Hand-over note, after the visit to the housewares chain

They want a French press for home kitchens, with a measuring scoop, about 200,000 a year. It is a mid-price product: it should look good on the table, but cost decides between equal solutions. The look is copper colour with black, and the coffee must be visible.

What they ask:

- 0.8 litre of coffee above the lowered filter, clear of the lid, and 120 ml below it for wet grounds.
- At most 260 mm high with the plunger down, 160 mm from spout to handle, and 700 g empty.
- Water at up to 96 °C. The plunger stays up by itself while the coffee brews, and the lid keeps heat in.
- No gap over 0.2 mm between filter and glass. Stray grounds are held back when pouring.
- A hurried user leans on the plunger with 40 N, and jerks a full press up by the handle with 45 N. Nothing may bend or work loose.
- Room for four fingers behind the grip: 25 mm deep over 80 mm.
- The glass comes out by hand for washing, yet stays in when the press is upended to knock out the grounds.
- The scoop holds 20 to 25 ml.
- EU and US food-contact rules apply. No rubber or silicone, which they say takes up old coffee oil.

Spares must be the trade's common ones. The spouted glass is 95 mm outside and 91 mm inside, both ±0.5 mm, and comes in any height; its spout reaches 56 mm from the axis. The filter screen is the 4 inch woven one, cupped to 92.6 mm.

Our own shops do moulding, presswork, wire and tube forming, cold heading, turning, welding, polishing and coating. We buy glass, castings, woven wire, springs, fasteners and wooden parts from regular suppliers.

**Design reasoning**

**How tall the glass must be**

The bore gives 6.5 ml for each millimetre of height (π × 45.5² = 6,504 mm²). So 0.8 litre is 123 mm of coffee, and 120 ml of grounds another 18.5 mm. A 175 mm glass would hold that under a lid. But the filter has to start near the surface, and the rod's guide and the upper stop take height above it. In a 175 mm glass the raised filter would hang 17 mm lower, well down in the brew. I take 192 mm.

With the plunger down, the lowest plate is 22 mm above the glass floor, which leaves 143 ml for grounds. The stroke is 122.5 mm. At a full 0.8 litre the raised filter still dips about 4 mm into the surface, which I accept.

**Holding a glass that varies by a millimetre**

A rigid holder that passes a 95.5 mm glass leaves a 94.5 mm one a full millimetre loose. A screwed clamp band would fit both, but then the glass doesn't come out by hand. So the holder has to be springy, and without rubber pads.

I make it a sleeve of quarter-hard 304 sheet, 0.76 mm thick and 97.8 mm across, with four windows of 61 x 112 mm. They show the coffee and leave four struts 15.3 mm wide, which I bow 1.49 mm inward as leaf springs. The smallest glass pushes each back by 0.6 mm. I estimate 16 to 18 N a strut, still to be measured. At a friction of 0.2 that holds about 13 N, against some 6 N of glass, plunger and wet grounds. A bow of 1.24 mm would give the smallest glass only about half of that, which barely carries the 6 N, so a knock could drop it. The window corners have a radius of 20 mm, so the struts run gently into the bands.

The largest glass pushes each strut back by 1.1 mm, with about 31 N. That bends it with 31 × 108 / 8 = 419 N mm, and at a section modulus of about 1.2 mm³ its edges see 350 MPa. Annealed 304 would yield at some 210 MPa; quarter-hard stands about 515 MPa.

The sleeve is blanked flat, rolled, butt welded and planished, then brushed and copper coated. Its seam lies at a window beside the handle, where it crosses only the bands; in a strut, the weld would soften the spring. Below, it stands on a black polypropylene base, and three lugs pass through the floor and are folded under it. The glass stands on a ring in the base, and twelve ribs centre its heel.

**The handle, with nothing inside the sleeve**

Bolting the handle through the sleeve is the obvious way. But the largest glass has only 0.39 mm of room a side in the bands, so no bolt head fits, and a scratch there starts a crack. I weld two U-shaped tabs of 0.91 mm strip to the outside and press the handle's arms over them.

A full press weighs about 1.6 kg, so 45 N is almost three times its weight. That load hangs on the glass's axis, 49 mm inside the sleeve's face, and makes 2.2 N m. If the two tabs shared all of it evenly, each would take 1.1 N m. Their legs stand on edge, with a section modulus of 2 × 0.91 × 6² / 6 = 10.9 mm³, so they see 100 MPa. Sharing won't be quite even, but annealed 304 yields only at some 210 MPa, so there is margin. An M2.5 screw goes tight on each tab, steel on steel, and its head pins the arm's wall. No plastic is clamped, so none can creep and loosen the screw.

The handle is polypropylene, 133 mm high and 14 mm wide, with its back 88.5 mm from the axis. That leaves 33.6 mm for fingers at the middle and about 30 mm at 40 mm above and below it.

**Closing the filter's edge without rubber**

A plain disc that enters the smallest bore, 90.5 mm, leaves 0.5 mm a side in the largest. The screen's upturned edge must therefore be pushed outward all round. A silicone lip would do it, but it is ruled out. I use a ring of coiled spring wire inside the screen's edge: 70 turns, 6.8 mm across, of 0.6 mm stainless spring steel 301.

The ring sits on a length of 268 mm and is wound 20 mm longer, so it is preloaded in the holes of its plate. The bore shortens it by 5 mm more. Its rate is 70,000 × 0.6⁴ / (8 × 6.2³ × 70) = 0.068 N/mm, so it thrusts with about 1.7 N, and 2π times that, about 10 N, presses on the glass. With a friction of 0.2 this holds 2 N. The plunger weighs about 1 N, so it stays up.

The spring plate above the screen carries the coil in 70 rim holes. Its rim is rolled over as a bead inside the turns, which backs them when they are pushed in too far. A spoked retainer plate lies below the screen, with a threaded nut staked into it. Both plates are 0.61 mm 304 sheet with conical hubs that nest and spread the push. The user unscrews the retainer by hand, and the screen and plates come apart for washing.

A tapped collar on the rod fixes the filter's height. It is also the upper stop, so I make it 22 mm long: the coil then stops 12 mm below the lid's strainer. A collar only as long as its 8 mm thread would let them collide.

**A lid that guides, strains and closes**

A bare steel lid would guide the rod over the thickness of its sheet. I put a polypropylene liner under a copper-coloured cap. The liner's guide is 35.4 mm long with a 5.25 mm bore for the 5 mm rod. Its skirt hangs in the glass, and one deeper patch has 23 slots, 1 mm wide, with about 365 mm² of opening. Turned to the spout they strain the coffee; turned away, the plain skirt covers the spout. The 0.46 mm cap is pressed over the liner and its edge curled under, so the lid needs no screws.

The rod is 304 wire, cut and threaded at both ends. Over its 195 mm length it would buckle at about π² × 193,000 × 30.7 / 195² = 1,540 N, so 40 N is nothing to it. The knob is moulded round a brass M4 insert and cored out from below. Its stem meets the guide at the lower stop.

**Making it**

At 200,000 a year, moulds and press tools pay for themselves. Base, handle, liner, knob and scoop are injection moulded. The cap and both filter plates are blanked, formed and pierced, and the tabs come from a progressive die. Collar and nut are cold headed and tapped. The coil is wound as a ring on the wire former, which is slow; it is the piece I would first try to buy. Glass, screen, screws, insert and the coil's crimp tube are bought.

Assembly starts with the welded and coated sleeve. The handle is pressed on and screwed; the base goes on, the lugs are folded and the struts bowed; then the glass goes in. The coil is wound through its plate and crimped. Collar, coiled plate, screen and retainer go on the rod from below, and lid and knob from above.

**Against the brief**

- Coffee: met. There is about 0.9 litre between the filter and the strainer's lower edge.
- Grounds: met, 143 ml.
- Size: met, 234 mm high (limit 260) and 145 mm from spout to handle (limit 160).
- Mass: met with a nominal glass, about 630 g against 700 g, of which the glass is 280 g and the sleeve about 145 g. Not shown for the thickest glass: a 2.5 mm wall, which its tolerances allow, adds about 60 g, and the tabs' plates come on top. These must be weighed in, and a top weight agreed with the glass's supplier.
- Finger room: met, 30 mm at the ends of the 80 mm, where 25 mm is asked.
- Scoop: met, 22.7 ml, within the 20 to 25 ml.
- Common spares, no rubber: met.
- Edge gap: the free screen is 0.55 to 1.05 mm a side wider than the bore, so it closes at every tolerance. A hard push may lift the edge until the turns meet the bead, so this is to be tested at 40 N.
- Plunger stays up: the sum above says so, but it rests on an assumed friction; to be tested on smooth, wet glass.
- 40 N on the knob: rod and base are lightly loaded (the rod buckles at 1,540 N, and the base's ring sees under 0.2 MPa); the filter plates, and the lid that takes the push at the lower stop, are to be tested.
- 45 N on the handle: not met yet. The tabs are sound, but I expect the thin sleeve to reach yield right at the corners of the welded feet, where the weld softens its hard-rolled sheet. Each tab must stand on a larger steel plate welded to the sleeve's outside, its size to be worked out and tested; that makes two more pieces. The upper plate must reach up into the band, as it would stiffen the sprung strut below, and the handle moves out by the plates' thickness. The folded lugs, which lift the base and the glass, belong in the same test.
- Glass out by hand, yet held when upended: to be tested. The smallest glass is held with 13 N against 6 N, and the largest pulls out against a friction of about 25 N (4 × 31 × 0.2). But a knock adds to the weight, and the struts' force and the friction are estimates. So both glasses are to be tried, the largest also for a lasting set in the struts.
- Heat kept in, straining, 96 °C and food contact: to be tested. The wetted materials are glass, stainless steel and polypropylene.
- Cost: not costed.

Two more things stay open. The sleeve gets hot, since it touches the glass, and can burn a hand. The buyer must be asked whether bare hot metal will do; if not, it needs a guard. And the handle's walls are just under 1 mm where its sockets clear the welds; unless they prove to carry the 45 N hot, the arms must be made higher there.

The lid has no latch, which is common in the trade, so a finger steadies it while pouring. If that slips, the lowered plunger still holds the lid: the knob stands on it, so it can't lift without dragging the filter up the bore against 2 N. A full press pours at about 40° of tilt, where the lid's own weight keeps it down. Even if it is tipped level at once, the coffee wets 4,840 mm² of the lid under 28 mm on average, and pushes with 1.3 N. But the 2 N rest on an assumed friction, and a lid that came off would scald the user, so this is to be tested hot, with no finger on the lid. If the lid shifts, it must get a catch.

The model that follows doesn't have the tabs' plates, and these hold up its release.

design.py (build123d, millimetres) builds the pieces and their assembly, and ends with product, the parts list, where each made piece names the folder of its shop programs. Its other words: bodies: what moves as one, the first standing still; joins: how the copies of a body hold; joints: a tree, each at 0 in the pose drawn; holds_by: the pair that keeps a setting, or hand, or load; flexible: thin and springy; stops: copies that meet at the end of a range; order: each copy with the way it comes from, and how far; show: about six seconds of the product at work; set: formed after fitting; comes_out: pulls right out; beside: lies by the product; in_place: wound, tied or threaded where it sits; carries: the load of its use; yearly: how many are made in a year; spec: the ratings, loads, sizes and flows of such a product.

FILE: design.py
"""French press, 0.9 litre: glass beaker in a copper-coloured sleeve, lid with mesh plunger, and scoop."""
from math import asin, atan2, cos, degrees, hypot, pi, radians, sin, sqrt, tan

from build123d import *


DRAFT = 1
UP = (Align.CENTER, Align.CENTER, Align.MIN)
M5, M5_PITCH = 5, 0.8
M4, M4_PITCH = 4, 0.7

# Base
BASE_D, BASE_H, BASE_BORE, BASE_TAPER = 104.5, 7.5, 99.4, 4
FOOT_H, FOOT_W, FLOOR_Z = 0.6, 7, 2.6  # foot ring and top of the floor
SEAT_D, SEAT_W, SEAT_H = 80, 1.5, 1  # ring that the glass stands on
CRADLE_RIBS, CRADLE_T, CRADLE_TOP, CRADLE_SLOPE = 12, 1.5, 7, 55  # they centre the heel of the glass and the foot of the sleeve
CRADLE_PLAY = 0.1  # to each of them

# Beaker
GLASS_D, GLASS_WALL, GLASS_H, HEEL_R, BEAD_D = 95, 2, 192, 6, 3
GLASS_TOL = 0.5  # beakers are gauged to this, outside and in the bore
GLASS_Z = FLOOR_Z + SEAT_H
BORE_R = GLASS_D / 2 - GLASS_WALL
RIM_Z = GLASS_Z + GLASS_H
SPOUT = [(41.5, 20, 25), (47, 13, 16), (50.5, 10, 12), (53.5, 8.5, 10.5), (56.5, 8, 11)]  # from the axis, half width, depth

# Sleeve
SLEEVE_D, SLEEVE_T, SLEEVE_TOP = 97.8, 0.76, 166
SEAM_GAP = 0.1  # root gap of the butt weld, which crosses only the bands, at a window, and is planished flush
STRUTS, STRUT_W = 4, 15.3
WINDOW_Z, WINDOW_H, WINDOW_R = 40.5, 112, 20
LUGS, LUG_W, LUG_L, LUG_Z = 3, 8, 6, 1.2  # they pass through the base's floor and are folded under it
SLEEVE_BORE_R = SLEEVE_D / 2 - SLEEVE_T
BOW_L, GRIP = 108, 0.85  # the struts are leaf springs, bowed inward and drawn free: the glass pushes each back by GRIP, with 24 N
BOW = SLEEVE_BORE_R - GLASS_D / 2 + GRIP
GIRTH = pi * (SLEEVE_D - SLEEVE_T)
WINDOW_W = GIRTH / STRUTS - STRUT_W

# Handle
HANDLE_Z, HANDLE_H, HANDLE_W, HANDLE_OUT = 87.5, 133, 14, 88.5
ARM_H, ARM_SLOPE, GRIP_T, GRIP_R = 9.3, 3, 6, 215
CORNER_R, CROOK_R, EDGE_R = 5.5, 3.5, 1.3
FLUTE_R, FLUTE_DEEP = 8, 1.8  # hollow along the back of the grip, which keeps its wall even
TAB_T, TAB_W, TAB_L, TAB_H, TAB_TIP_R = 0.91, 9, 14, 6, 1.5  # a U of strip: its foot is welded on, its legs stand on edge in the arm
TAB_IN, TAB_HOLE, TAB_COLLAR = 4.5, 9, 0.9  # from the arm's inner face; screw from the sleeve; collar drawn for its thread
TAB_TIGHT, WELD_ROOM = 0.08, 0.6  # of the legs in their seat; round the foot
SOCKET_H, SOCKET_L = 3.6, 26  # cores the arm out beyond the seat
SCREW_D, SCREW_L, SCREW_HEAD = 2.5, 4, 4.5  # ISO 4762 M2.5, from the back: its head is tight on the tab and pins the arm's wall
HEAD_HOLE = SCREW_HEAD + 0.1
TABS_Z = [way * (HANDLE_H / 2 - ARM_H + TAB_IN) for way in (-1, 1)]  # from the middle of the handle

# Lid, from the rim of the glass
CAP_D, CAP_H, CAP_T, DOME_R, SHOULDER_R, CURL_R, CURL = 101.5, 16.4, 0.46, 170, 7, 3, 55
WAIST_Z = CAP_H - DOME_R + sqrt((DOME_R - SHOULDER_R) ** 2 - (CAP_D / 2 - SHOULDER_R) ** 2)
LINER_T, LINER_R = 1.6, CAP_D / 2 - CAP_T  # the liner lies against the inside of the cap
GATE_SINK = 0.7  # a flat on its rim keeps the gate's vestige off the cap; the curl closes on the liner below it
GATE_X = LINER_R - GATE_SINK
LEDGE_R, GROOVE_H = 46.4, 7.5  # the ledge rests on the glass; an open groove parts it from the skirt
SKIRT_D, SKIRT_H, LOBE_W, LOBE_H = 88.5, 18, 48, 5.5
SLOTS, SLOT_W, SLOT_PITCH, SLOT_BORDER = 23, 1, 2, 2.5
STRAINER_TURN = 41
NECK_D, NECK_TOP, NECK_EDGE_R = 12, 19.4, 1
NECK_TIGHT = 0.08  # in the cap's hole
GUIDE_D, GUIDE_BORE, GUIDE_DOWN = 8.2, 5.25, 16

# Knob, from the end of its stem
KNOB_D, KNOB_H, KNOB_EDGE_R, STEM_D, STEM_H = 36, 19.3, 3.2, 10.3, 5.5
KNOB_WALL, KNOB_CORE_D, KNOB_RIBS, RIB_T = 2.6, 28, 6, 1.3  # cored out from below
INSERT_D, INSERT_L = 5, 8  # brass insert M4, moulded in
STEM_CORE_D = 3  # cores the stem out above the insert; its pin passes the crests of the insert's thread
KNOB_Z = RIM_Z + NECK_TOP

# Filter, from the underside of the spring plate
FILTER_Z, PLATE_T = 30.5, 0.61
PLATE_FLOOR_R, PLATE_STEP, RIM_SLOPE = 32.5, 0.8, 34
RIM_HOLE, RIM_HOLE_L = 2.2, 2.6  # round the rim and across it; they are pierced along the axis
PLATE_HOLE, PLATE_RINGS = 4.3, [(22, 12), (28.5, 18)]  # radius and count of each ring of holes
HUB_R, HUB_H, HUB_SLOPE = 16.5, 4, 20  # both plates nest as cones, which carry the push out from the rod
TURNS, COIL_D = 70, 6.8
WIRE = 0.6
COIL_EXTRA = 20  # it is wound so much longer than its ring, and sits preloaded in the plate's holes
CRIMP_D, CRIMP_L, END_GAP = 1, 4, 0.2  # the wire's ends meet in a crimped tube
MESH_T, MESH_H, MESH_CORNER = 0.25, 5.4, 3.6  # the usual 4 inch replacement screen, cupped
PRELOAD = 0.8  # coil and mesh are drawn as they stand out of the glass: the bore squeezes them by this much a side
LIP_DROP, LIP_PLAY = 1.5, 0.35  # the bead's lip ends under the coil's middle, and backs the turns when they give so much more
MESH_R = BORE_R + PRELOAD
RING_R, COIL_Z, LOOP_R = MESH_R - MESH_T - COIL_D / 2, COIL_D / 2 + 0.3, COIL_D / 2 - WIRE  # middle of the turns, and their inside
LIP_R = RING_R - PRELOAD - LIP_PLAY + sqrt(LOOP_R ** 2 - LIP_DROP ** 2)
STOP_R = RING_R - LOOP_R + 0.05  # out of the glass, each turn stops here, on the outer edge of its hole
ROD_HOLE = 5.3
RETAINER_D, RETAINER_RIM, DISH = 86, 2, 0.5  # it reaches under the coil
SPOKES, SPOKE_W, RETAINER_OPEN_R = 5, 5, 36  # out of step with the rings of holes, however it is turned
NUT_D, NUT_H, SPIGOT_AF, LIP_D = 10, 6, 7, 9.2
COLLAR_D, COLLAR_H, COLLAR_THREAD = 9, 22, 8
COLLAR_Z = FILTER_Z + HUB_H + PLATE_T
RETAINER_Z = FILTER_Z - MESH_T - PLATE_T
NUT_Z = RETAINER_Z + HUB_H - DISH - NUT_H
ROD_D = 5
ROD_THREAD = COLLAR_Z + COLLAR_THREAD + M5_PITCH - NUT_Z  # M5 for the filter; the collar is screwed tight against its run-out
ROD_TIP = 7  # M4 with a shoulder for the knob
ROD_L = KNOB_Z + ROD_TIP - NUT_Z
STROKE = RIM_Z - GUIDE_DOWN - (COLLAR_Z + COLLAR_H)

# Scoop, from the middle of its rim
BOWL_D, BOWL_DEEP, BOWL_T = 46, 24.5, 1.6
SCOOP_L, SCOOP_ROOT_W, SCOOP_TIP_W, SCOOP_T = 82, 20, 10.5, 1.9
SCOOP_AT, SCOOP_TURN = (112, -51), 40


def polar(r, angle, z=0):
    return Vector(r * cos(radians(angle)), r * sin(radians(angle)), z)


def sheet_section(line, thickness):
    """Section of a pressing: the line is its underside, drawn from the axis outward."""
    return Face(line.offset_2d(thickness, side=Side.LEFT))


def make_base():
    r, bore = BASE_D / 2, BASE_BORE / 2
    with BuildPart() as base:
        with BuildSketch(Plane.XZ) as section:
            Polygon((0, FOOT_H), (r - FOOT_W - FOOT_H, FOOT_H), (r - FOOT_W, 0), (r, 0),
                    (r - BASE_H * tan(radians(BASE_TAPER)), BASE_H), (bore + 0.1, BASE_H), (bore, FLOOR_Z), (0, FLOOR_Z), align=None)
            fillet(section.vertices().group_by(Axis.Y)[-1].sort_by(Axis.X)[-1], 1.3)
            fillet(section.vertices().sort_by(Axis.X)[-1], 0.6)
            fillet(section.vertices().sort_by_distance((bore, FLOOR_Z))[0], 0.5)
            with Locations((SEAT_D / 2, FLOOR_Z)):
                Trapezoid(SEAT_W, SEAT_H, 80, align=(Align.CENTER, Align.MIN))
        revolve()
        with PolarLocations(0, CRADLE_RIBS, 180 / CRADLE_RIBS):
            add(cradle_rib())
        add(lug_slots(), mode=Mode.SUBTRACT)
    return base.part


def sector(width, *corners):
    """An (r, z) section swept round Z, that wide at the sleeve; its middle lies on +X."""
    span = 360 * width / GIRTH
    with BuildPart(mode=Mode.PRIVATE) as part:
        with BuildSketch(Plane.XZ.rotated((0, 0, -span / 2))):
            Polygon(*corners, align=None)
        revolve(revolution_arc=span)
    return part.part


def cradle_rib():
    """Its slope lies along the heel of the glass; its back leads the sleeve on."""
    heel = Vector(GLASS_D / 2 - HEEL_R, GLASS_Z + HEEL_R) + polar(HEEL_R + CRADLE_PLAY, CRADLE_SLOPE - 90)
    toe, top = [(heel.X + (z - heel.Y) / tan(radians(CRADLE_SLOPE)), z) for z in (FLOOR_Z, CRADLE_TOP)]
    back = SLEEVE_BORE_R - CRADLE_PLAY
    with BuildPart(mode=Mode.PRIVATE) as rib:
        with BuildSketch(Plane.XZ):
            Polygon(toe, (back, FLOOR_Z), (back - 0.2, CRADLE_TOP), top, align=None)
        extrude(amount=CRADLE_T, both=True)
        with BuildSketch(Plane.YZ), Locations((0, FLOOR_Z)):
            Trapezoid(CRADLE_T, CRADLE_TOP, 90 - DRAFT, align=(Align.CENTER, Align.MIN))
        extrude(amount=BASE_D, mode=Mode.INTERSECT)
    return rib.part


def lug_slots():
    """Slots through the floor, and recesses under it for the folded lugs."""
    bore, slot = BASE_BORE / 2, SLEEVE_BORE_R - SLEEVE_T
    with BuildPart(mode=Mode.PRIVATE) as slots, PolarLocations(0, LUGS, 180 / LUGS):
        add(sector(LUG_W + 1.5, (slot - LUG_L + 1, 0), (bore - 0.2, 0), (bore - 0.4, FLOOR_Z + 0.1), (slot, FLOOR_Z + 0.1), (slot, LUG_Z),
                   (slot - LUG_L + 1.3, LUG_Z)))
    return slots.part


def make_beaker():
    r = GLASS_D / 2
    with BuildPart() as beaker:
        with BuildSketch(Plane.XZ) as section:
            Rectangle(r, GLASS_H - BEAD_D / 2, align=Align.MIN)
            fillet(section.vertices().group_by(Axis.Y)[0].sort_by(Axis.X)[-1], HEEL_R)
            with Locations((BORE_R + BEAD_D / 2 - 0.1, GLASS_H - BEAD_D / 2)):
                Circle(BEAD_D / 2)
        revolve()
        for wall, mode in ((0, Mode.ADD), (GLASS_WALL, Mode.SUBTRACT)):
            for x, half, deep in SPOUT:
                with BuildSketch(Plane.YZ.offset(-x)), Locations((0, GLASS_H)):
                    Ellipse(half - wall, deep - wall)
            loft(mode=mode)
        tip, _, droop = SPOUT[-1]
        with BuildSketch(Plane.XZ):
            with BuildLine():
                lip = Spline((-BORE_R + 2, GLASS_H - 0.1), (0.3 - tip, GLASS_H - droop - 1), tangents=[(-1, 0), (0, -1)])
                Polyline(lip @ 1, (-tip - 1, GLASS_H - droop - 1), (-tip - 1, GLASS_H + 30), (0, GLASS_H + 30), (0, GLASS_H - 0.1), lip @ 0)
            make_face()
        extrude(amount=SPOUT[0][1] + 1, both=True, mode=Mode.SUBTRACT)
        with BuildSketch(Plane.XZ) as room:
            with Locations((0, GLASS_WALL)):
                Rectangle(BORE_R, GLASS_H, align=Align.MIN)
            fillet(room.vertices().group_by(Axis.Y)[0].sort_by(Axis.X)[-1], HEEL_R - GLASS_WALL)
        revolve(mode=Mode.SUBTRACT)
    return beaker.part


def make_sleeve(formed=True):
    """Formed: with its lugs folded and its struts bowed."""
    r, height, waist = SLEEVE_D / 2, SLEEVE_TOP - FLOOR_Z, WINDOW_Z + WINDOW_H / 2 - FLOOR_Z
    drop, bend = FLOOR_Z - LUG_Z + SLEEVE_T, 2 * SLEEVE_T
    reach = LUG_L - drop + 2 * bend - pi / 2 * (bend - SLEEVE_T / 2)
    with BuildPart() as sleeve:
        with BuildSketch(Plane.XZ):
            if formed:
                with BuildLine():
                    for x, fold in ((r, bend), (SLEEVE_BORE_R, SLEEVE_T)):
                        bow = Spline((x, waist - BOW_L / 2), (x - BOW, waist), (x, waist + BOW_L / 2), tangents=[(0, 1)] * 3)
                        FilletPolyline((r - reach, r - x - drop), (x, r - x - drop), bow @ 0, radius=fold)
                        Line(bow @ 1, (x, height))
                    Line((r - reach, -drop), (r - reach, SLEEVE_T - drop))
                    Line((r, height), (SLEEVE_BORE_R, height))
                make_face()
            else:
                with Locations((r, height)):
                    Rectangle(SLEEVE_T, height + LUG_L, align=Align.MAX)
        revolve()
        Box(SLEEVE_D, SEAM_GAP, 3 * height, rotation=(0, 0, 180 / STRUTS), align=(Align.MIN, Align.CENTER, Align.CENTER), mode=Mode.SUBTRACT)
        with BuildSketch():
            Circle(SLEEVE_D)
            with PolarLocations(r, LUGS, 180 / LUGS):
                Rectangle(2 * LUG_L, LUG_W, mode=Mode.SUBTRACT)
        extrude(amount=-LUG_L, mode=Mode.SUBTRACT)
        with BuildSketch(mode=Mode.PRIVATE) as window, Locations((0, waist)):
            RectangleRounded(WINDOW_W, WINDOW_H, WINDOW_R)
        with PolarLocations(0, STRUTS, 180 / STRUTS):
            add(wrapped(window.face(), GIRTH / (2 * pi)), mode=Mode.SUBTRACT)
    return sleeve.part


def wrapped(face, radius):
    """A cutter for a flat opening that is rolled round Z to that radius, about +X."""
    steps = [k / 8 for k in range(9)]
    edges = [edge.positions(steps) for edge in face.edges()]
    return Solid.make_loft([Wire([Edge.make_spline([(x, x * tan(p.X / radius), p.Y) for p in points], parameters=steps) for points in edges])
                            for x in (0.7 * radius, 1.1 * radius)], ruled=True)


def make_tab():
    with BuildPart() as tab:
        with BuildSketch():
            with BuildLine(mode=Mode.PRIVATE) as outside:
                FilletPolyline((TAB_L, TAB_W / 2), (0, TAB_W / 2), (0, -TAB_W / 2), (TAB_L, -TAB_W / 2), radius=2 * TAB_T)
            add(sheet_section(outside.wire(), TAB_T))
        extrude(amount=TAB_H / 2, both=True)
        fillet(tab.edges().filter_by(Axis.Y).group_by(Axis.X)[-1], TAB_TIP_R)
        with Locations(Plane.XZ.offset(-TAB_W / 2) * Pos(TAB_HOLE, 0)):
            Cylinder((SCREW_D + TAB_T) / 2, TAB_T + TAB_COLLAR, align=UP)
            Hole(SCREW_D / 2, TAB_W / 2)
    return tab.part


def socket():
    """In the end of an arm: room for the weld, the tab's seat, and a core beyond it."""
    steps = [(TAB_W + WELD_ROOM, TAB_H + 2 * WELD_ROOM, 2 * TAB_T, DRAFT), (TAB_W - TAB_TIGHT, TAB_H - TAB_TIGHT, TAB_L + 0.5, 0),
             (TAB_W - 2 * TAB_T, SOCKET_H, SOCKET_L, DRAFT / 2)]
    with BuildPart(mode=Mode.PRIVATE) as room:
        for width, height, length, draft in steps:
            with BuildSketch(Plane.YZ.offset(-0.5)):
                Rectangle(width, height)
            extrude(amount=length + 0.5, taper=draft)
    return room.part


def make_handle():
    root, top = SLEEVE_D / 2 - 1, HANDLE_H / 2
    with BuildPart() as handle:
        with BuildSketch(Plane.XZ) as side:
            fall = (HANDLE_OUT - root) * tan(radians(ARM_SLOPE))
            Polygon((root, -top), (HANDLE_OUT + 1, fall - top), (HANDLE_OUT + 1, top - fall), (root, top), align=None)
            with Locations((HANDLE_OUT - GRIP_R, 0)):
                Circle(GRIP_R, mode=Mode.INTERSECT)
            fillet(side.vertices().filter_by(lambda v: v.X > root + 1 and abs(v.Y) > 1), CORNER_R)
            with BuildSketch(mode=Mode.SUBTRACT) as gap:
                Rectangle(2 * HANDLE_OUT, HANDLE_H - 2 * ARM_H)
                with Locations((HANDLE_OUT - GRIP_T - GRIP_R, 0)):
                    Circle(GRIP_R, mode=Mode.INTERSECT)
                fillet(gap.vertices().filter_by(lambda v: v.X > root and abs(v.Y) > 1), CROOK_R)
        extrude(amount=HANDLE_W / 2, taper=DRAFT)
        fillet(handle.faces().sort_by(Axis.Y)[0].edges().filter_by(lambda e: e.center().X > root + 1), EDGE_R)
        mirror(about=Plane.XZ)
        with Locations((HANDLE_OUT - GRIP_R, 0)):
            Torus(GRIP_R + FLUTE_R - FLUTE_DEEP, FLUTE_R, rotation=(90, 0, 180), mode=Mode.SUBTRACT)
        Cylinder(SLEEVE_D / 2, 2 * HANDLE_H, rotation=(0, 0, 180), mode=Mode.SUBTRACT)
        with Locations(*[(SLEEVE_D / 2, 0, z) for z in TABS_Z]):
            add(socket(), mode=Mode.SUBTRACT)
            with Locations((TAB_HOLE, 0, 0)):
                Cylinder(HEAD_HOLE / 2, HANDLE_W, rotation=(-90, 0, 0), align=UP, mode=Mode.SUBTRACT)
    return handle.part


def make_screw():
    with BuildPart() as screw:
        Cylinder(SCREW_HEAD / 2, SCREW_D, align=UP)
        chamfer(screw.edges().sort_by(Axis.Z)[-1], 0.2)
        Cylinder(SCREW_D / 2, SCREW_L, rotation=(180, 0, 0), align=UP)
        with BuildSketch(Plane.XY.offset(SCREW_D)):
            RegularPolygon(1, 6, major_radius=False)
        extrude(amount=-1.3, mode=Mode.SUBTRACT)
    return screw.part


def cap_line(curled=True):
    """Inside of the cap: dome, shoulder, and the edge that is curled tight under the liner's rim."""
    r = CAP_D / 2 - CAP_T
    with BuildLine(mode=Mode.PRIVATE) as line:
        dome = JernArc((0, CAP_H - CAP_T), (1, 0), DOME_R - CAP_T, -(lean := degrees(asin((CAP_D / 2 - SHOULDER_R) / (DOME_R - SHOULDER_R)))))
        JernArc(dome @ 1, dome % 1, SHOULDER_R - CAP_T, lean - 90)
        if curled:
            JernArc((r, WAIST_Z), (0, -1), CURL_R - CAP_T, -CURL)
        else:
            Line((r, WAIST_Z), (r, WAIST_Z - radians(CURL) * (CURL_R - CAP_T / 2)))
    return line.wire()


def make_cap(curled=True):
    with BuildPart() as cap:
        with BuildSketch(Plane.XZ):
            add(sheet_section(cap_line(curled), CAP_T))
        revolve()
        Hole((NECK_D - NECK_TIGHT) / 2, 2 * CAP_H)
    return cap.part


def lobe_depth(y):
    """How far the skirt hangs under the rim, y from the middle of the strainer."""
    return SKIRT_H + LOBE_H * (1 + cos(2 * pi * y / LOBE_W)) / 2


def strainer_slots():
    with BuildPart(mode=Mode.PRIVATE) as slots:
        with BuildSketch(Plane.YZ):
            for k in range(SLOTS):
                y = (k - (SLOTS - 1) / 2) * SLOT_PITCH
                with Locations((y, -SLOT_BORDER)):
                    Rectangle(SLOT_W, lobe_depth(y) - 2 * SLOT_BORDER, align=(Align.CENTER, Align.MAX))
        extrude(amount=-SKIRT_D)
        Cylinder(SKIRT_D / 2 - 2 * LINER_T, 4 * SKIRT_H, mode=Mode.SUBTRACT)
    return slots.part


def under_cap(r, depth=0):
    """The point at that radius, so deep under the inside of the cap's dome."""
    return r, CAP_H - DOME_R + sqrt((DOME_R - CAP_T - depth) ** 2 - r ** 2)

def make_liner():
    """The strainer faces -X, the gate's flat +X."""
    r, deep = SKIRT_D / 2, SKIRT_H + LOBE_H + 1
    lean, slope = tan(radians(0.7 * DRAFT)), tan(radians(DRAFT / 2))
    neck, guide, bore, middle = NECK_D / 2, GUIDE_D / 2, GUIDE_BORE / 2, (NECK_TOP - GUIDE_DOWN) / 2
    mouth, inside = bore + (NECK_TOP - middle) * slope, r - LINER_T - deep * lean
    eaves, hub = under_cap(inside - 0.3, LINER_T), under_cap(guide + 0.3, LINER_T)
    groove = [(r + GROOVE_H * lean, GROOVE_H), (LEDGE_R - GROOVE_H * lean, GROOVE_H)]
    dome, shoulder, curl = cap_line().order_edges()
    with BuildPart() as liner:
        with BuildSketch(Plane.XZ) as section:
            with BuildLine():
                RadiusArc(under_cap(neck), dome @ 1, DOME_R - CAP_T)
                add([shoulder, curl])
                Polyline(under_cap(neck), (neck - 0.1, NECK_TOP), (mouth, NECK_TOP), (bore, middle), (mouth, -GUIDE_DOWN), (guide, -GUIDE_DOWN), hub)
                RadiusArc(hub, eaves, DOME_R - CAP_T - LINER_T)
                Polyline(eaves, (r - LINER_T, -deep), (r - deep * lean, -deep), *groove, (LEDGE_R, 0), (LINER_R - 2, 0), curl @ 1)
            make_face()
            fillet([section.vertices().sort_by_distance(corner)[0] for corner in (eaves, hub, *groove)], 0.6)
            fillet(section.vertices().sort_by_distance((neck, NECK_TOP))[0], NECK_EDGE_R)
        revolve()
        with BuildSketch(Plane.YZ):
            with BuildLine():
                lobe = Spline((-LOBE_W / 2, -SKIRT_H), (0, -lobe_depth(0)), (LOBE_W / 2, -SKIRT_H), tangents=[(1, 0)] * 3)
                Polyline(lobe @ 1, (CAP_D, -SKIRT_H), (CAP_D, -2 * deep), (-CAP_D, -2 * deep), (-CAP_D, -SKIRT_H), lobe @ 0)
            make_face()
        extrude(amount=-CAP_D, mode=Mode.SUBTRACT)
        with Locations((0, 0, -SKIRT_H)):
            Box(CAP_D, 2 * CAP_D, deep, align=(Align.MIN, Align.CENTER, Align.MAX), mode=Mode.SUBTRACT)
        add(strainer_slots(), mode=Mode.SUBTRACT)
        for way in (-1, 1):
            split(bisect_by=Plane((GATE_X, 0, WAIST_Z), z_dir=(-1, 0, way * tan(radians(DRAFT)))))
    return liner.part


def knob_hollow():
    """The pockets between the ribs under the knob's head."""
    r = KNOB_CORE_D / 2
    with BuildPart(mode=Mode.PRIVATE) as hollow:
        with BuildSketch(Plane.XZ):
            with BuildLine():
                roof = TangentArc((0, KNOB_H - KNOB_WALL), (r - 0.2, STEM_H + KNOB_EDGE_R + 1), tangent=(1, 0))
                Polyline(roof @ 1, (r, STEM_H), (0, STEM_H), roof @ 0)
            make_face()
        revolve()
        Cylinder(STEM_D / 2 - 1.5, KNOB_H, align=UP, mode=Mode.SUBTRACT)
        for k in range(KNOB_RIBS // 2):
            with BuildSketch(Plane.XY.offset(KNOB_H)):
                Rectangle(KNOB_D, RIB_T, rotation=360 / KNOB_RIBS * k)
            extrude(amount=STEM_H + 1 - KNOB_H, taper=DRAFT / 2, mode=Mode.SUBTRACT)
        fillet(hollow.edges().filter_by(lambda e: e.center().Z > STEM_H + KNOB_EDGE_R + 0.5), 0.5)
    return hollow.part

def make_knob():
    with BuildPart() as knob:
        with BuildSketch(Plane.XZ):
            with BuildLine():
                edge = JernArc((KNOB_D / 2 - KNOB_EDGE_R, STEM_H), (1, 0), KNOB_EDGE_R, 122)
                dome = Spline(edge @ 1, (0, KNOB_H), tangents=[edge % 1, (-1, 0)])
                Polyline(dome @ 1, (0, STEM_H), edge @ 0)
            make_face()
        revolve()
        add(knob_hollow(), mode=Mode.SUBTRACT)
        Cone(STEM_D / 2 - 0.1, STEM_D / 2 + 0.1, KNOB_H - KNOB_WALL + 0.5, align=UP)
        Cylinder(INSERT_D / 2, INSERT_L, align=UP, mode=Mode.SUBTRACT)
        with Locations((0, 0, INSERT_L)):
            Cone(STEM_CORE_D / 2, STEM_CORE_D / 2 - 0.15, KNOB_H - KNOB_WALL - INSERT_L, align=UP, mode=Mode.SUBTRACT)
    return knob.part


def make_insert():
    with BuildPart() as insert:
        Cylinder(INSERT_D / 2, INSERT_L, rotation=(180, 0, 0), align=UP)
        Hole(M4 / 2)
    return insert.part


def make_rod():
    with BuildPart() as rod:
        Cylinder(ROD_D / 2, ROD_L - ROD_TIP, align=UP)
        Cylinder(M4 / 2, ROD_L, align=UP)
        ends = rod.edges().filter_by(GeomType.CIRCLE).sort_by(Axis.Z)
        chamfer([ends[0], ends[-1]], 0.5)
    return rod.part


def make_collar():
    with BuildPart() as collar:
        Cylinder(COLLAR_D / 2, COLLAR_H, align=UP)
        fillet(collar.edges().filter_by(GeomType.CIRCLE), 0.5)
        with Locations((0, 0, COLLAR_H)):
            CounterBoreHole(M5 / 2, ROD_HOLE / 2, COLLAR_H - COLLAR_THREAD)
    return collar.part


def half_turns():
    """The coil's centre line: half circles, over the plate's rim and back under it through a hole."""
    arm, step = (COIL_D - WIRE) / 2, 180 / TURNS
    ends = [polar(RING_R + arm * (1 if k % 2 else -1), k * step) for k in range(2 * TURNS + 1)]
    return [Edge.make_tangent_arc(a, (0, 0, -1 if k % 2 else 1), b) for k, (a, b) in enumerate(zip(ends, ends[1:]))]


def coil_wire():
    """The wire starts and ends at the bottom of a turn, under the plate's bead."""
    *arcs, last = half_turns()
    gap = END_GAP / 2 / last.length
    return [last.trim(0.5 + gap, 1), *arcs, last.trim(0, 0.5 - gap)]


def make_coil():
    arcs = coil_wire()
    with BuildPart() as coil:
        with BuildSketch(Plane(arcs[0] @ 0, z_dir=arcs[0] % 0)):
            Circle(WIRE / 2)
        sweep(path=Wire(arcs))
    return coil.part


def make_crimp():
    last = half_turns()[-1]
    path = last.trim(0.5 - CRIMP_L / 2 / last.length, 0.5 + CRIMP_L / 2 / last.length)
    with BuildPart() as crimp:
        with BuildSketch(Plane(path @ 0, z_dir=path % 0)):
            Circle(CRIMP_D / 2)
            Circle(WIRE / 2, mode=Mode.SUBTRACT)
        sweep(path=path)
    return crimp.part


def hub(under=0, high=HUB_H):
    """Corners of the cone that nests so far under the spring plate's."""
    foot = HUB_R - under * tan(radians(HUB_SLOPE / 2))
    return (foot - high / tan(radians(HUB_SLOPE)), high), (foot, 0)


def plate_line():
    """Underside of the spring plate: hub, floor, step, and a rim that rises into the coil and is rolled over as a bead."""
    slope, lip = tan(radians(RIM_SLOPE)), LIP_R - PLATE_T
    foot = STOP_R - (COIL_Z - PLATE_T / 2 - PLATE_STEP) / slope
    with BuildLine(mode=Mode.PRIVATE) as line:
        FilletPolyline((0, HUB_H), *hub(), (PLATE_FLOOR_R, 0), (PLATE_FLOOR_R + PLATE_STEP / slope, PLATE_STEP), (foot, PLATE_STEP),
                       (lip, PLATE_STEP + (lip - foot) * slope), (lip, COIL_Z - LIP_DROP), radius=[3 * PLATE_T] * 5 + [2 * PLATE_T])
    return line.wire()


def floor_holes():
    return [polar(r, 360 / n * k) for r, n in PLATE_RINGS for k in range(n)]


def make_spring_plate():
    with BuildPart() as plate:
        with BuildSketch(Plane.XZ):
            add(sheet_section(plate_line(), PLATE_T))
        revolve()
        with BuildSketch():
            Circle(ROD_HOLE / 2)
            with Locations(*floor_holes()):
                Circle(PLATE_HOLE / 2)
            with PolarLocations(STOP_R - RIM_HOLE_L / 2, TURNS):
                SlotOverall(RIM_HOLE_L, RIM_HOLE)
        extrude(amount=COIL_D, mode=Mode.SUBTRACT)
    return plate.part


def make_mesh():
    """Woven wire cloth that passes coffee and takes the shape of the hubs, drawn as a plain sheet"""
    with BuildPart() as mesh:
        with BuildSketch(Plane.XZ):
            with BuildLine(mode=Mode.PRIVATE) as line:
                FilletPolyline((ROD_HOLE / 2, HUB_H), *hub(MESH_T), (MESH_R, 0), (MESH_R, MESH_H), radius=[2, 2, MESH_CORNER])
            add(sheet_section(line.wire(), MESH_T))
        revolve()
    return mesh.part


def retainer_line():
    """Underside of the retainer plate: a hub with room on top for the nut's lip, and a rim turned down for stiffness."""
    r = RETAINER_D / 2 - PLATE_T
    with BuildLine(mode=Mode.PRIVATE) as line:
        FilletPolyline((0, HUB_H - DISH), *hub(MESH_T + PLATE_T, HUB_H - DISH), (r, 0), (r, -RETAINER_RIM), radius=2.5 * PLATE_T)
    return line.wire()


def retainer_windows():
    with BuildSketch(mode=Mode.PRIVATE) as windows:
        Circle(RETAINER_OPEN_R)
        Circle(HUB_R + 1.5, mode=Mode.SUBTRACT)
        with PolarLocations(RETAINER_OPEN_R / 2, SPOKES):
            Rectangle(RETAINER_OPEN_R + 2, SPOKE_W, mode=Mode.SUBTRACT)
        fillet(windows.vertices(), 2.5)
    return windows.sketch


def make_retainer():
    with BuildPart() as plate:
        with BuildSketch(Plane.XZ):
            add(sheet_section(retainer_line(), PLATE_T))
        revolve()
        with BuildSketch():
            add(retainer_windows())
            RegularPolygon(SPIGOT_AF / 2 + 0.05, 6, major_radius=False)
        extrude(amount=HUB_H + PLATE_T, mode=Mode.SUBTRACT)
    return plate.part


def make_nut(staked=True):
    """The hexagon spigot keys it in the retainer plate, and is spread over it as a lip."""
    hexagon, lip, hole = sqrt(3) / 2 * SPIGOT_AF ** 2, pi * LIP_D ** 2 / 4, pi * ROD_HOLE ** 2 / 4
    with BuildPart() as nut:
        Cylinder(NUT_D / 2, NUT_H, align=UP)
        fillet(nut.edges().sort_by(Axis.Z)[0], 1)
        with BuildSketch(Plane.XY.offset(NUT_H)):
            RegularPolygon(SPIGOT_AF / 2, 6, major_radius=False)
        extrude(amount=PLATE_T if staked else PLATE_T + DISH * (lip - hole) / (hexagon - hole))
        if staked:
            with Locations((0, 0, NUT_H + PLATE_T)):
                Cylinder(LIP_D / 2, DISH, align=UP)
        Hole(M5 / 2, 2 * NUT_H)
        with Locations((0, 0, NUT_H)):
            Cylinder(ROD_HOLE / 2, NUT_H, align=UP, mode=Mode.SUBTRACT)
    return nut.part


def make_scoop():
    r = BOWL_D / 2
    with BuildPart() as scoop:
        with BuildSketch():
            with BuildLine():
                tip = CenterArc((SCOOP_TIP_W / 2 - SCOOP_L, 0), SCOOP_TIP_W / 2, 95, 170)
                Polyline(tip @ 1, (3 - r, -SCOOP_ROOT_W / 2), (3 - r, SCOOP_ROOT_W / 2), tip @ 0)
            make_face()
        extrude(amount=-SCOOP_T)
        fillet(scoop.faces().sort_by(Axis.Z)[0].edges(), 0.8)
        for wall, mode in ((0, Mode.ADD), (BOWL_T, Mode.SUBTRACT)):
            with BuildSketch(Plane.XZ):
                with Locations((0, r - BOWL_DEEP)):
                    Circle(r - wall)
                Rectangle(r - wall, BOWL_DEEP - r, align=(Align.MIN, Align.MAX))
                Rectangle(r, BOWL_DEEP, align=(Align.MIN, Align.MAX), mode=Mode.INTERSECT)
            revolve(mode=mode)
    return scoop.part


if __name__ == "__main__":
    tab, screw, scoop = make_tab(), make_screw(), make_scoop()
    sunk = BOWL_DEEP - BOWL_D / 2
    tilt = degrees(asin((BOWL_D / 2 - 0.8) / hypot(SCOOP_L - 0.8, SCOOP_T - 0.8 - sunk)) - atan2(SCOOP_T - 0.8 - sunk, SCOOP_L - 0.8))
    lid = Location((0, 0, RIM_Z), (0, 0, STRAINER_TURN))
    assembly = Compound(children=[
        Location() * make_base(),  # Base-1
        Pos(0, 0, FLOOR_Z) * make_sleeve(),  # Sleeve-1
        *[Pos(SLEEVE_D / 2, 0, HANDLE_Z + z) * tab for z in TABS_Z],  # Handle tab
        Pos(0, 0, HANDLE_Z) * make_handle(),  # Handle-1
        *[Location((SLEEVE_D / 2 + TAB_HOLE, TAB_W / 2, HANDLE_Z + z), (-90, 0, 0)) * screw for z in TABS_Z],  # Handle screw
        Pos(0, 0, GLASS_Z) * make_beaker(),  # Beaker-1
        lid * make_liner(),  # Lid liner-1
        lid * make_cap(),  # Lid cap-1
        Pos(0, 0, KNOB_Z) * make_knob(),  # Knob-1
        Location((0, 0, KNOB_Z), (180, 0, 0)) * make_insert(),  # Knob insert-1
        Pos(0, 0, NUT_Z) * make_rod(),  # Rod-1
        Pos(0, 0, COLLAR_Z) * make_collar(),  # Collar-1
        Pos(0, 0, FILTER_Z) * make_spring_plate(),  # Spring plate-1
        Pos(0, 0, FILTER_Z + COIL_Z) * make_coil(),  # Edge coil-1
        Pos(0, 0, FILTER_Z + COIL_Z) * make_crimp(),  # Coil crimp-1
        Pos(0, 0, FILTER_Z - MESH_T) * make_mesh(),  # Mesh-1
        Pos(0, 0, RETAINER_Z) * make_retainer(),  # Retainer plate-1
        Pos(0, 0, NUT_Z) * make_nut(),  # Centre nut-1
        Pos(*SCOOP_AT, BOWL_D / 2) * Rot(0, 0, SCOOP_TURN) * Rot(0, -tilt, 0) * Pos(0, 0, sunk) * scoop,  # Scoop-1
    ])

STEEL, BLACK = "stainless steel 304", "black plastic"
FILTER = ["Rod-1", "Collar-1", "Spring plate-1", "Edge coil-1", "Coil crimp-1", "Mesh-1", "Retainer plate-1", "Centre nut-1"]


def thread(male, d, pitch, z0, z1):
    return {"male": male, "d": d, "pitch": pitch, "from": [0, 0, z0], "to": [0, 0, z1]}


product = {
    "name": "French press",
    "yearly": 200000,
    "pieces": {
        "Base": {"folder": "base", "material": "PP", "finish": BLACK},
        "Sleeve": {"folder": "sleeve", "material": STEEL, "finish": "copper", "inside": "stainless steel",
                   "set": True, "flexible": True},  # quarter-hard sheet; its lugs are folded; its struts are the springs that grip the glass
        "Handle tab": {"folder": "handle_tab", "material": STEEL, "finish": "copper",
                       "threads": [{"male": False, "d": SCREW_D, "pitch": 0.45, "from": [TAB_HOLE, TAB_W / 2, 0], "to": [TAB_HOLE, TAB_W / 2 - TAB_T - TAB_COLLAR, 0]}]},
        "Handle": {"folder": "handle", "material": "PP", "finish": BLACK},
        "Handle screw": {"bought": "ISO4762 M2.5x4", "material": STEEL, "finish": "stainless steel"},  # with a locking patch
        "Beaker": {"bought": f"borosilicate beaker with spout, 95 x 192, diameter and bore +/-{GLASS_TOL}", "material": "glass", "finish": "clear", "grams": 280},
        "Lid liner": {"folder": "lid_liner", "material": "PP", "finish": BLACK},
        "Lid cap": {"folder": "lid_cap", "material": STEEL, "finish": "copper", "set": True},
        "Knob": {"folder": "knob", "material": "PP", "finish": BLACK},
        "Knob insert": {"bought": "INSERT M4x8"},
        "Rod": {"folder": "rod", "material": STEEL, "finish": "stainless steel",
                "threads": [thread(True, M5, M5_PITCH, 0, ROD_THREAD), thread(True, M4, M4_PITCH, ROD_L - ROD_TIP, ROD_L)]},
        "Collar": {"folder": "collar", "material": STEEL, "finish": "stainless steel", "threads": [thread(False, M5, M5_PITCH, 0, COLLAR_THREAD)]},
        "Spring plate": {"folder": "spring_plate", "material": STEEL, "finish": "stainless steel"},
        "Edge coil": {"folder": "edge_coil", "material": "stainless spring steel 301", "finish": "stainless steel", "flexible": True},  # captive in the rim's holes
        "Coil crimp": {"bought": "crimp tube 1 x 4 for 0.6 wire", "material": STEEL, "finish": "stainless steel"},
        "Mesh": {"bought": "4 inch filter screen, woven 304, 100 mesh", "material": STEEL, "finish": "stainless steel", "grams": 6, "flexible": True},
        "Retainer plate": {"folder": "retainer_plate", "material": STEEL, "finish": "stainless steel"},
        "Centre nut": {"folder": "centre_nut", "material": STEEL, "finish": "stainless steel", "set": True, "threads": [thread(False, M5, M5_PITCH, 0, NUT_H)]},
        "Scoop": {"folder": "scoop", "material": "PP", "finish": BLACK},
    },
    "bodies": {"frame": ["Base-1"], "glass": ["Beaker-1"], "lid": ["Lid liner-1", "Lid cap-1"], "plunger": ["Knob-1", "Knob insert-1", *FILTER]},
    "joins": [
        ["Handle tab-1", "Sleeve-1", "weld"],  # laser welded all round its foot: two fillets, and the flares of both bends
        ["Handle tab-2", "Sleeve-1", "weld"],
        ["Handle-1", "Handle tab-1", "press"],
        ["Handle-1", "Handle tab-2", "press"],
        ["Sleeve-1", "Base-1", "stake"],  # the lugs are folded over, not peened
        ["Lid cap-1", "Lid liner-1", "crimp"],
        ["Coil crimp-1", "Edge coil-1", "crimp"],
        ["Knob-1", "Knob insert-1", "overmould"],
        ["Centre nut-1", "Retainer plate-1", "stake"],
    ],
    "joints": [
        {"name": "glass", "type": "turn-slide", "on": "frame", "moves": "glass", "at": [0, 0, GLASS_Z], "axis": [0, 0, 1],
         "range": [0, SLEEVE_TOP], "comes_out": True, "holds_by": ["Sleeve-1", "Beaker-1"]},  # by the four bowed struts
        {"name": "lid", "type": "turn-slide", "on": "glass", "moves": "lid", "at": [0, 0, RIM_Z], "axis": [0, 0, 1],
         "range": [0, RIM_Z - FILTER_Z + 10], "comes_out": True},
        {"name": "plunge", "type": "turn-slide", "on": "lid", "moves": "plunger", "at": [0, 0, RIM_Z], "axis": [0, 0, 1],
         "range": [0, STROKE], "holds_by": ["Mesh-1", "Beaker-1"]},  # pressed on the bore by the coil
    ],
    "stops": [{"joint": "plunge.slide", "at": 0, "between": ["Knob-1", "Lid liner-1"]},
              {"joint": "plunge.slide", "at": STROKE, "between": ["Collar-1", "Lid liner-1"]},
              {"joint": "lid.slide", "at": 0, "between": ["Lid liner-1", "Beaker-1"]},
              {"joint": "glass.slide", "at": 0, "between": ["Beaker-1", "Base-1"]}],
    "order": [
        {"put": ["Sleeve-1"]},
        {"put": ["Handle tab-1", "Handle tab-2"], "from": [1, 0, 0], "travel": 20},
        {"put": ["Handle-1"], "from": [1, 0, 0], "travel": 30},
        {"put": ["Handle screw-1", "Handle screw-2"], "from": [0, 1, 0], "travel": 12},
        {"put": ["Base-1"], "from": [0, 0, -1], "travel": 20},
        {"put": ["Beaker-1"], "from": [0, 0, 1], "travel": 180},
        {"group": "plunger", "steps": [
            {"put": ["Rod-1"]},
            {"put": ["Collar-1"], "from": [0, 0, -1], "travel": 40},
            {"group": "coiled plate", "steps": [{"put": ["Spring plate-1"]}, {"put": ["Edge coil-1"], "in_place": "wound"},
                                                {"put": ["Coil crimp-1"], "in_place": "threaded"}]},
            {"put": ["@coiled plate"], "from": [0, 0, -1], "travel": 30},
            {"put": ["Mesh-1"], "from": [0, 0, -1], "travel": 30},
            {"group": "retainer", "steps": [{"put": ["Retainer plate-1"]}, {"put": ["Centre nut-1"], "from": [0, 0, -1], "travel": 15}]},
            {"put": ["@retainer"], "from": [0, 0, -1], "travel": 30},
            {"group": "lid", "steps": [{"put": ["Lid liner-1"]}, {"put": ["Lid cap-1"], "from": [0, 0, 1], "travel": 30}]},
            {"put": ["@lid"], "from": [0, 0, 1], "travel": 60},
            {"group": "knob", "steps": [{"put": ["Knob insert-1"]},
                                        {"put": ["Knob-1"], "from": [0, 0, 1], "travel": 15}]},  # moulded round the knurled insert
            {"put": ["@knob"], "from": [0, 0, 1], "travel": 20}]},
        {"put": ["@plunger"], "from": [0, 0, 1], "travel": 190},
        {"put": ["Scoop-1"], "from": [0, 0, 1], "travel": 40},
    ],
    "beside": ["Scoop-1"],
    "show": [{"move": {"plunge.slide": STROKE}, "seconds": 1.2}, {"move": {"lid.slide": 60}, "seconds": 0.7}, {"move": {"lid.slide": 0}, "seconds": 0.7},
             {"move": {"plunge.slide": 0}, "seconds": 2.5}, {"move": {"lid.turn": -STRAINER_TURN}, "seconds": 1}],
    "carries": [{"on": ["Knob-1"], "newtons": 40}],
    "spec": {"size": [None, None, 235], "grams": 630,
             "work": [{"drive": "plunge.slide", "by": "hand", "out": "plunge.slide", "travel": 120, "newtons": 40}],
             "loads": [{"on": "Handle-1", "newtons": 45, "way": [0, 0, 1], "at": [HANDLE_OUT - GRIP_T / 2, 0, HANDLE_Z]}],
             "flows": [{"of": "water", "bar": 0, "in": [20, 0, 100], "out": [-BORE_R - 5, 0, RIM_Z - 6], "open": {"lid.turn": -STRAINER_TURN}, "bore": SLOT_W}]},
}
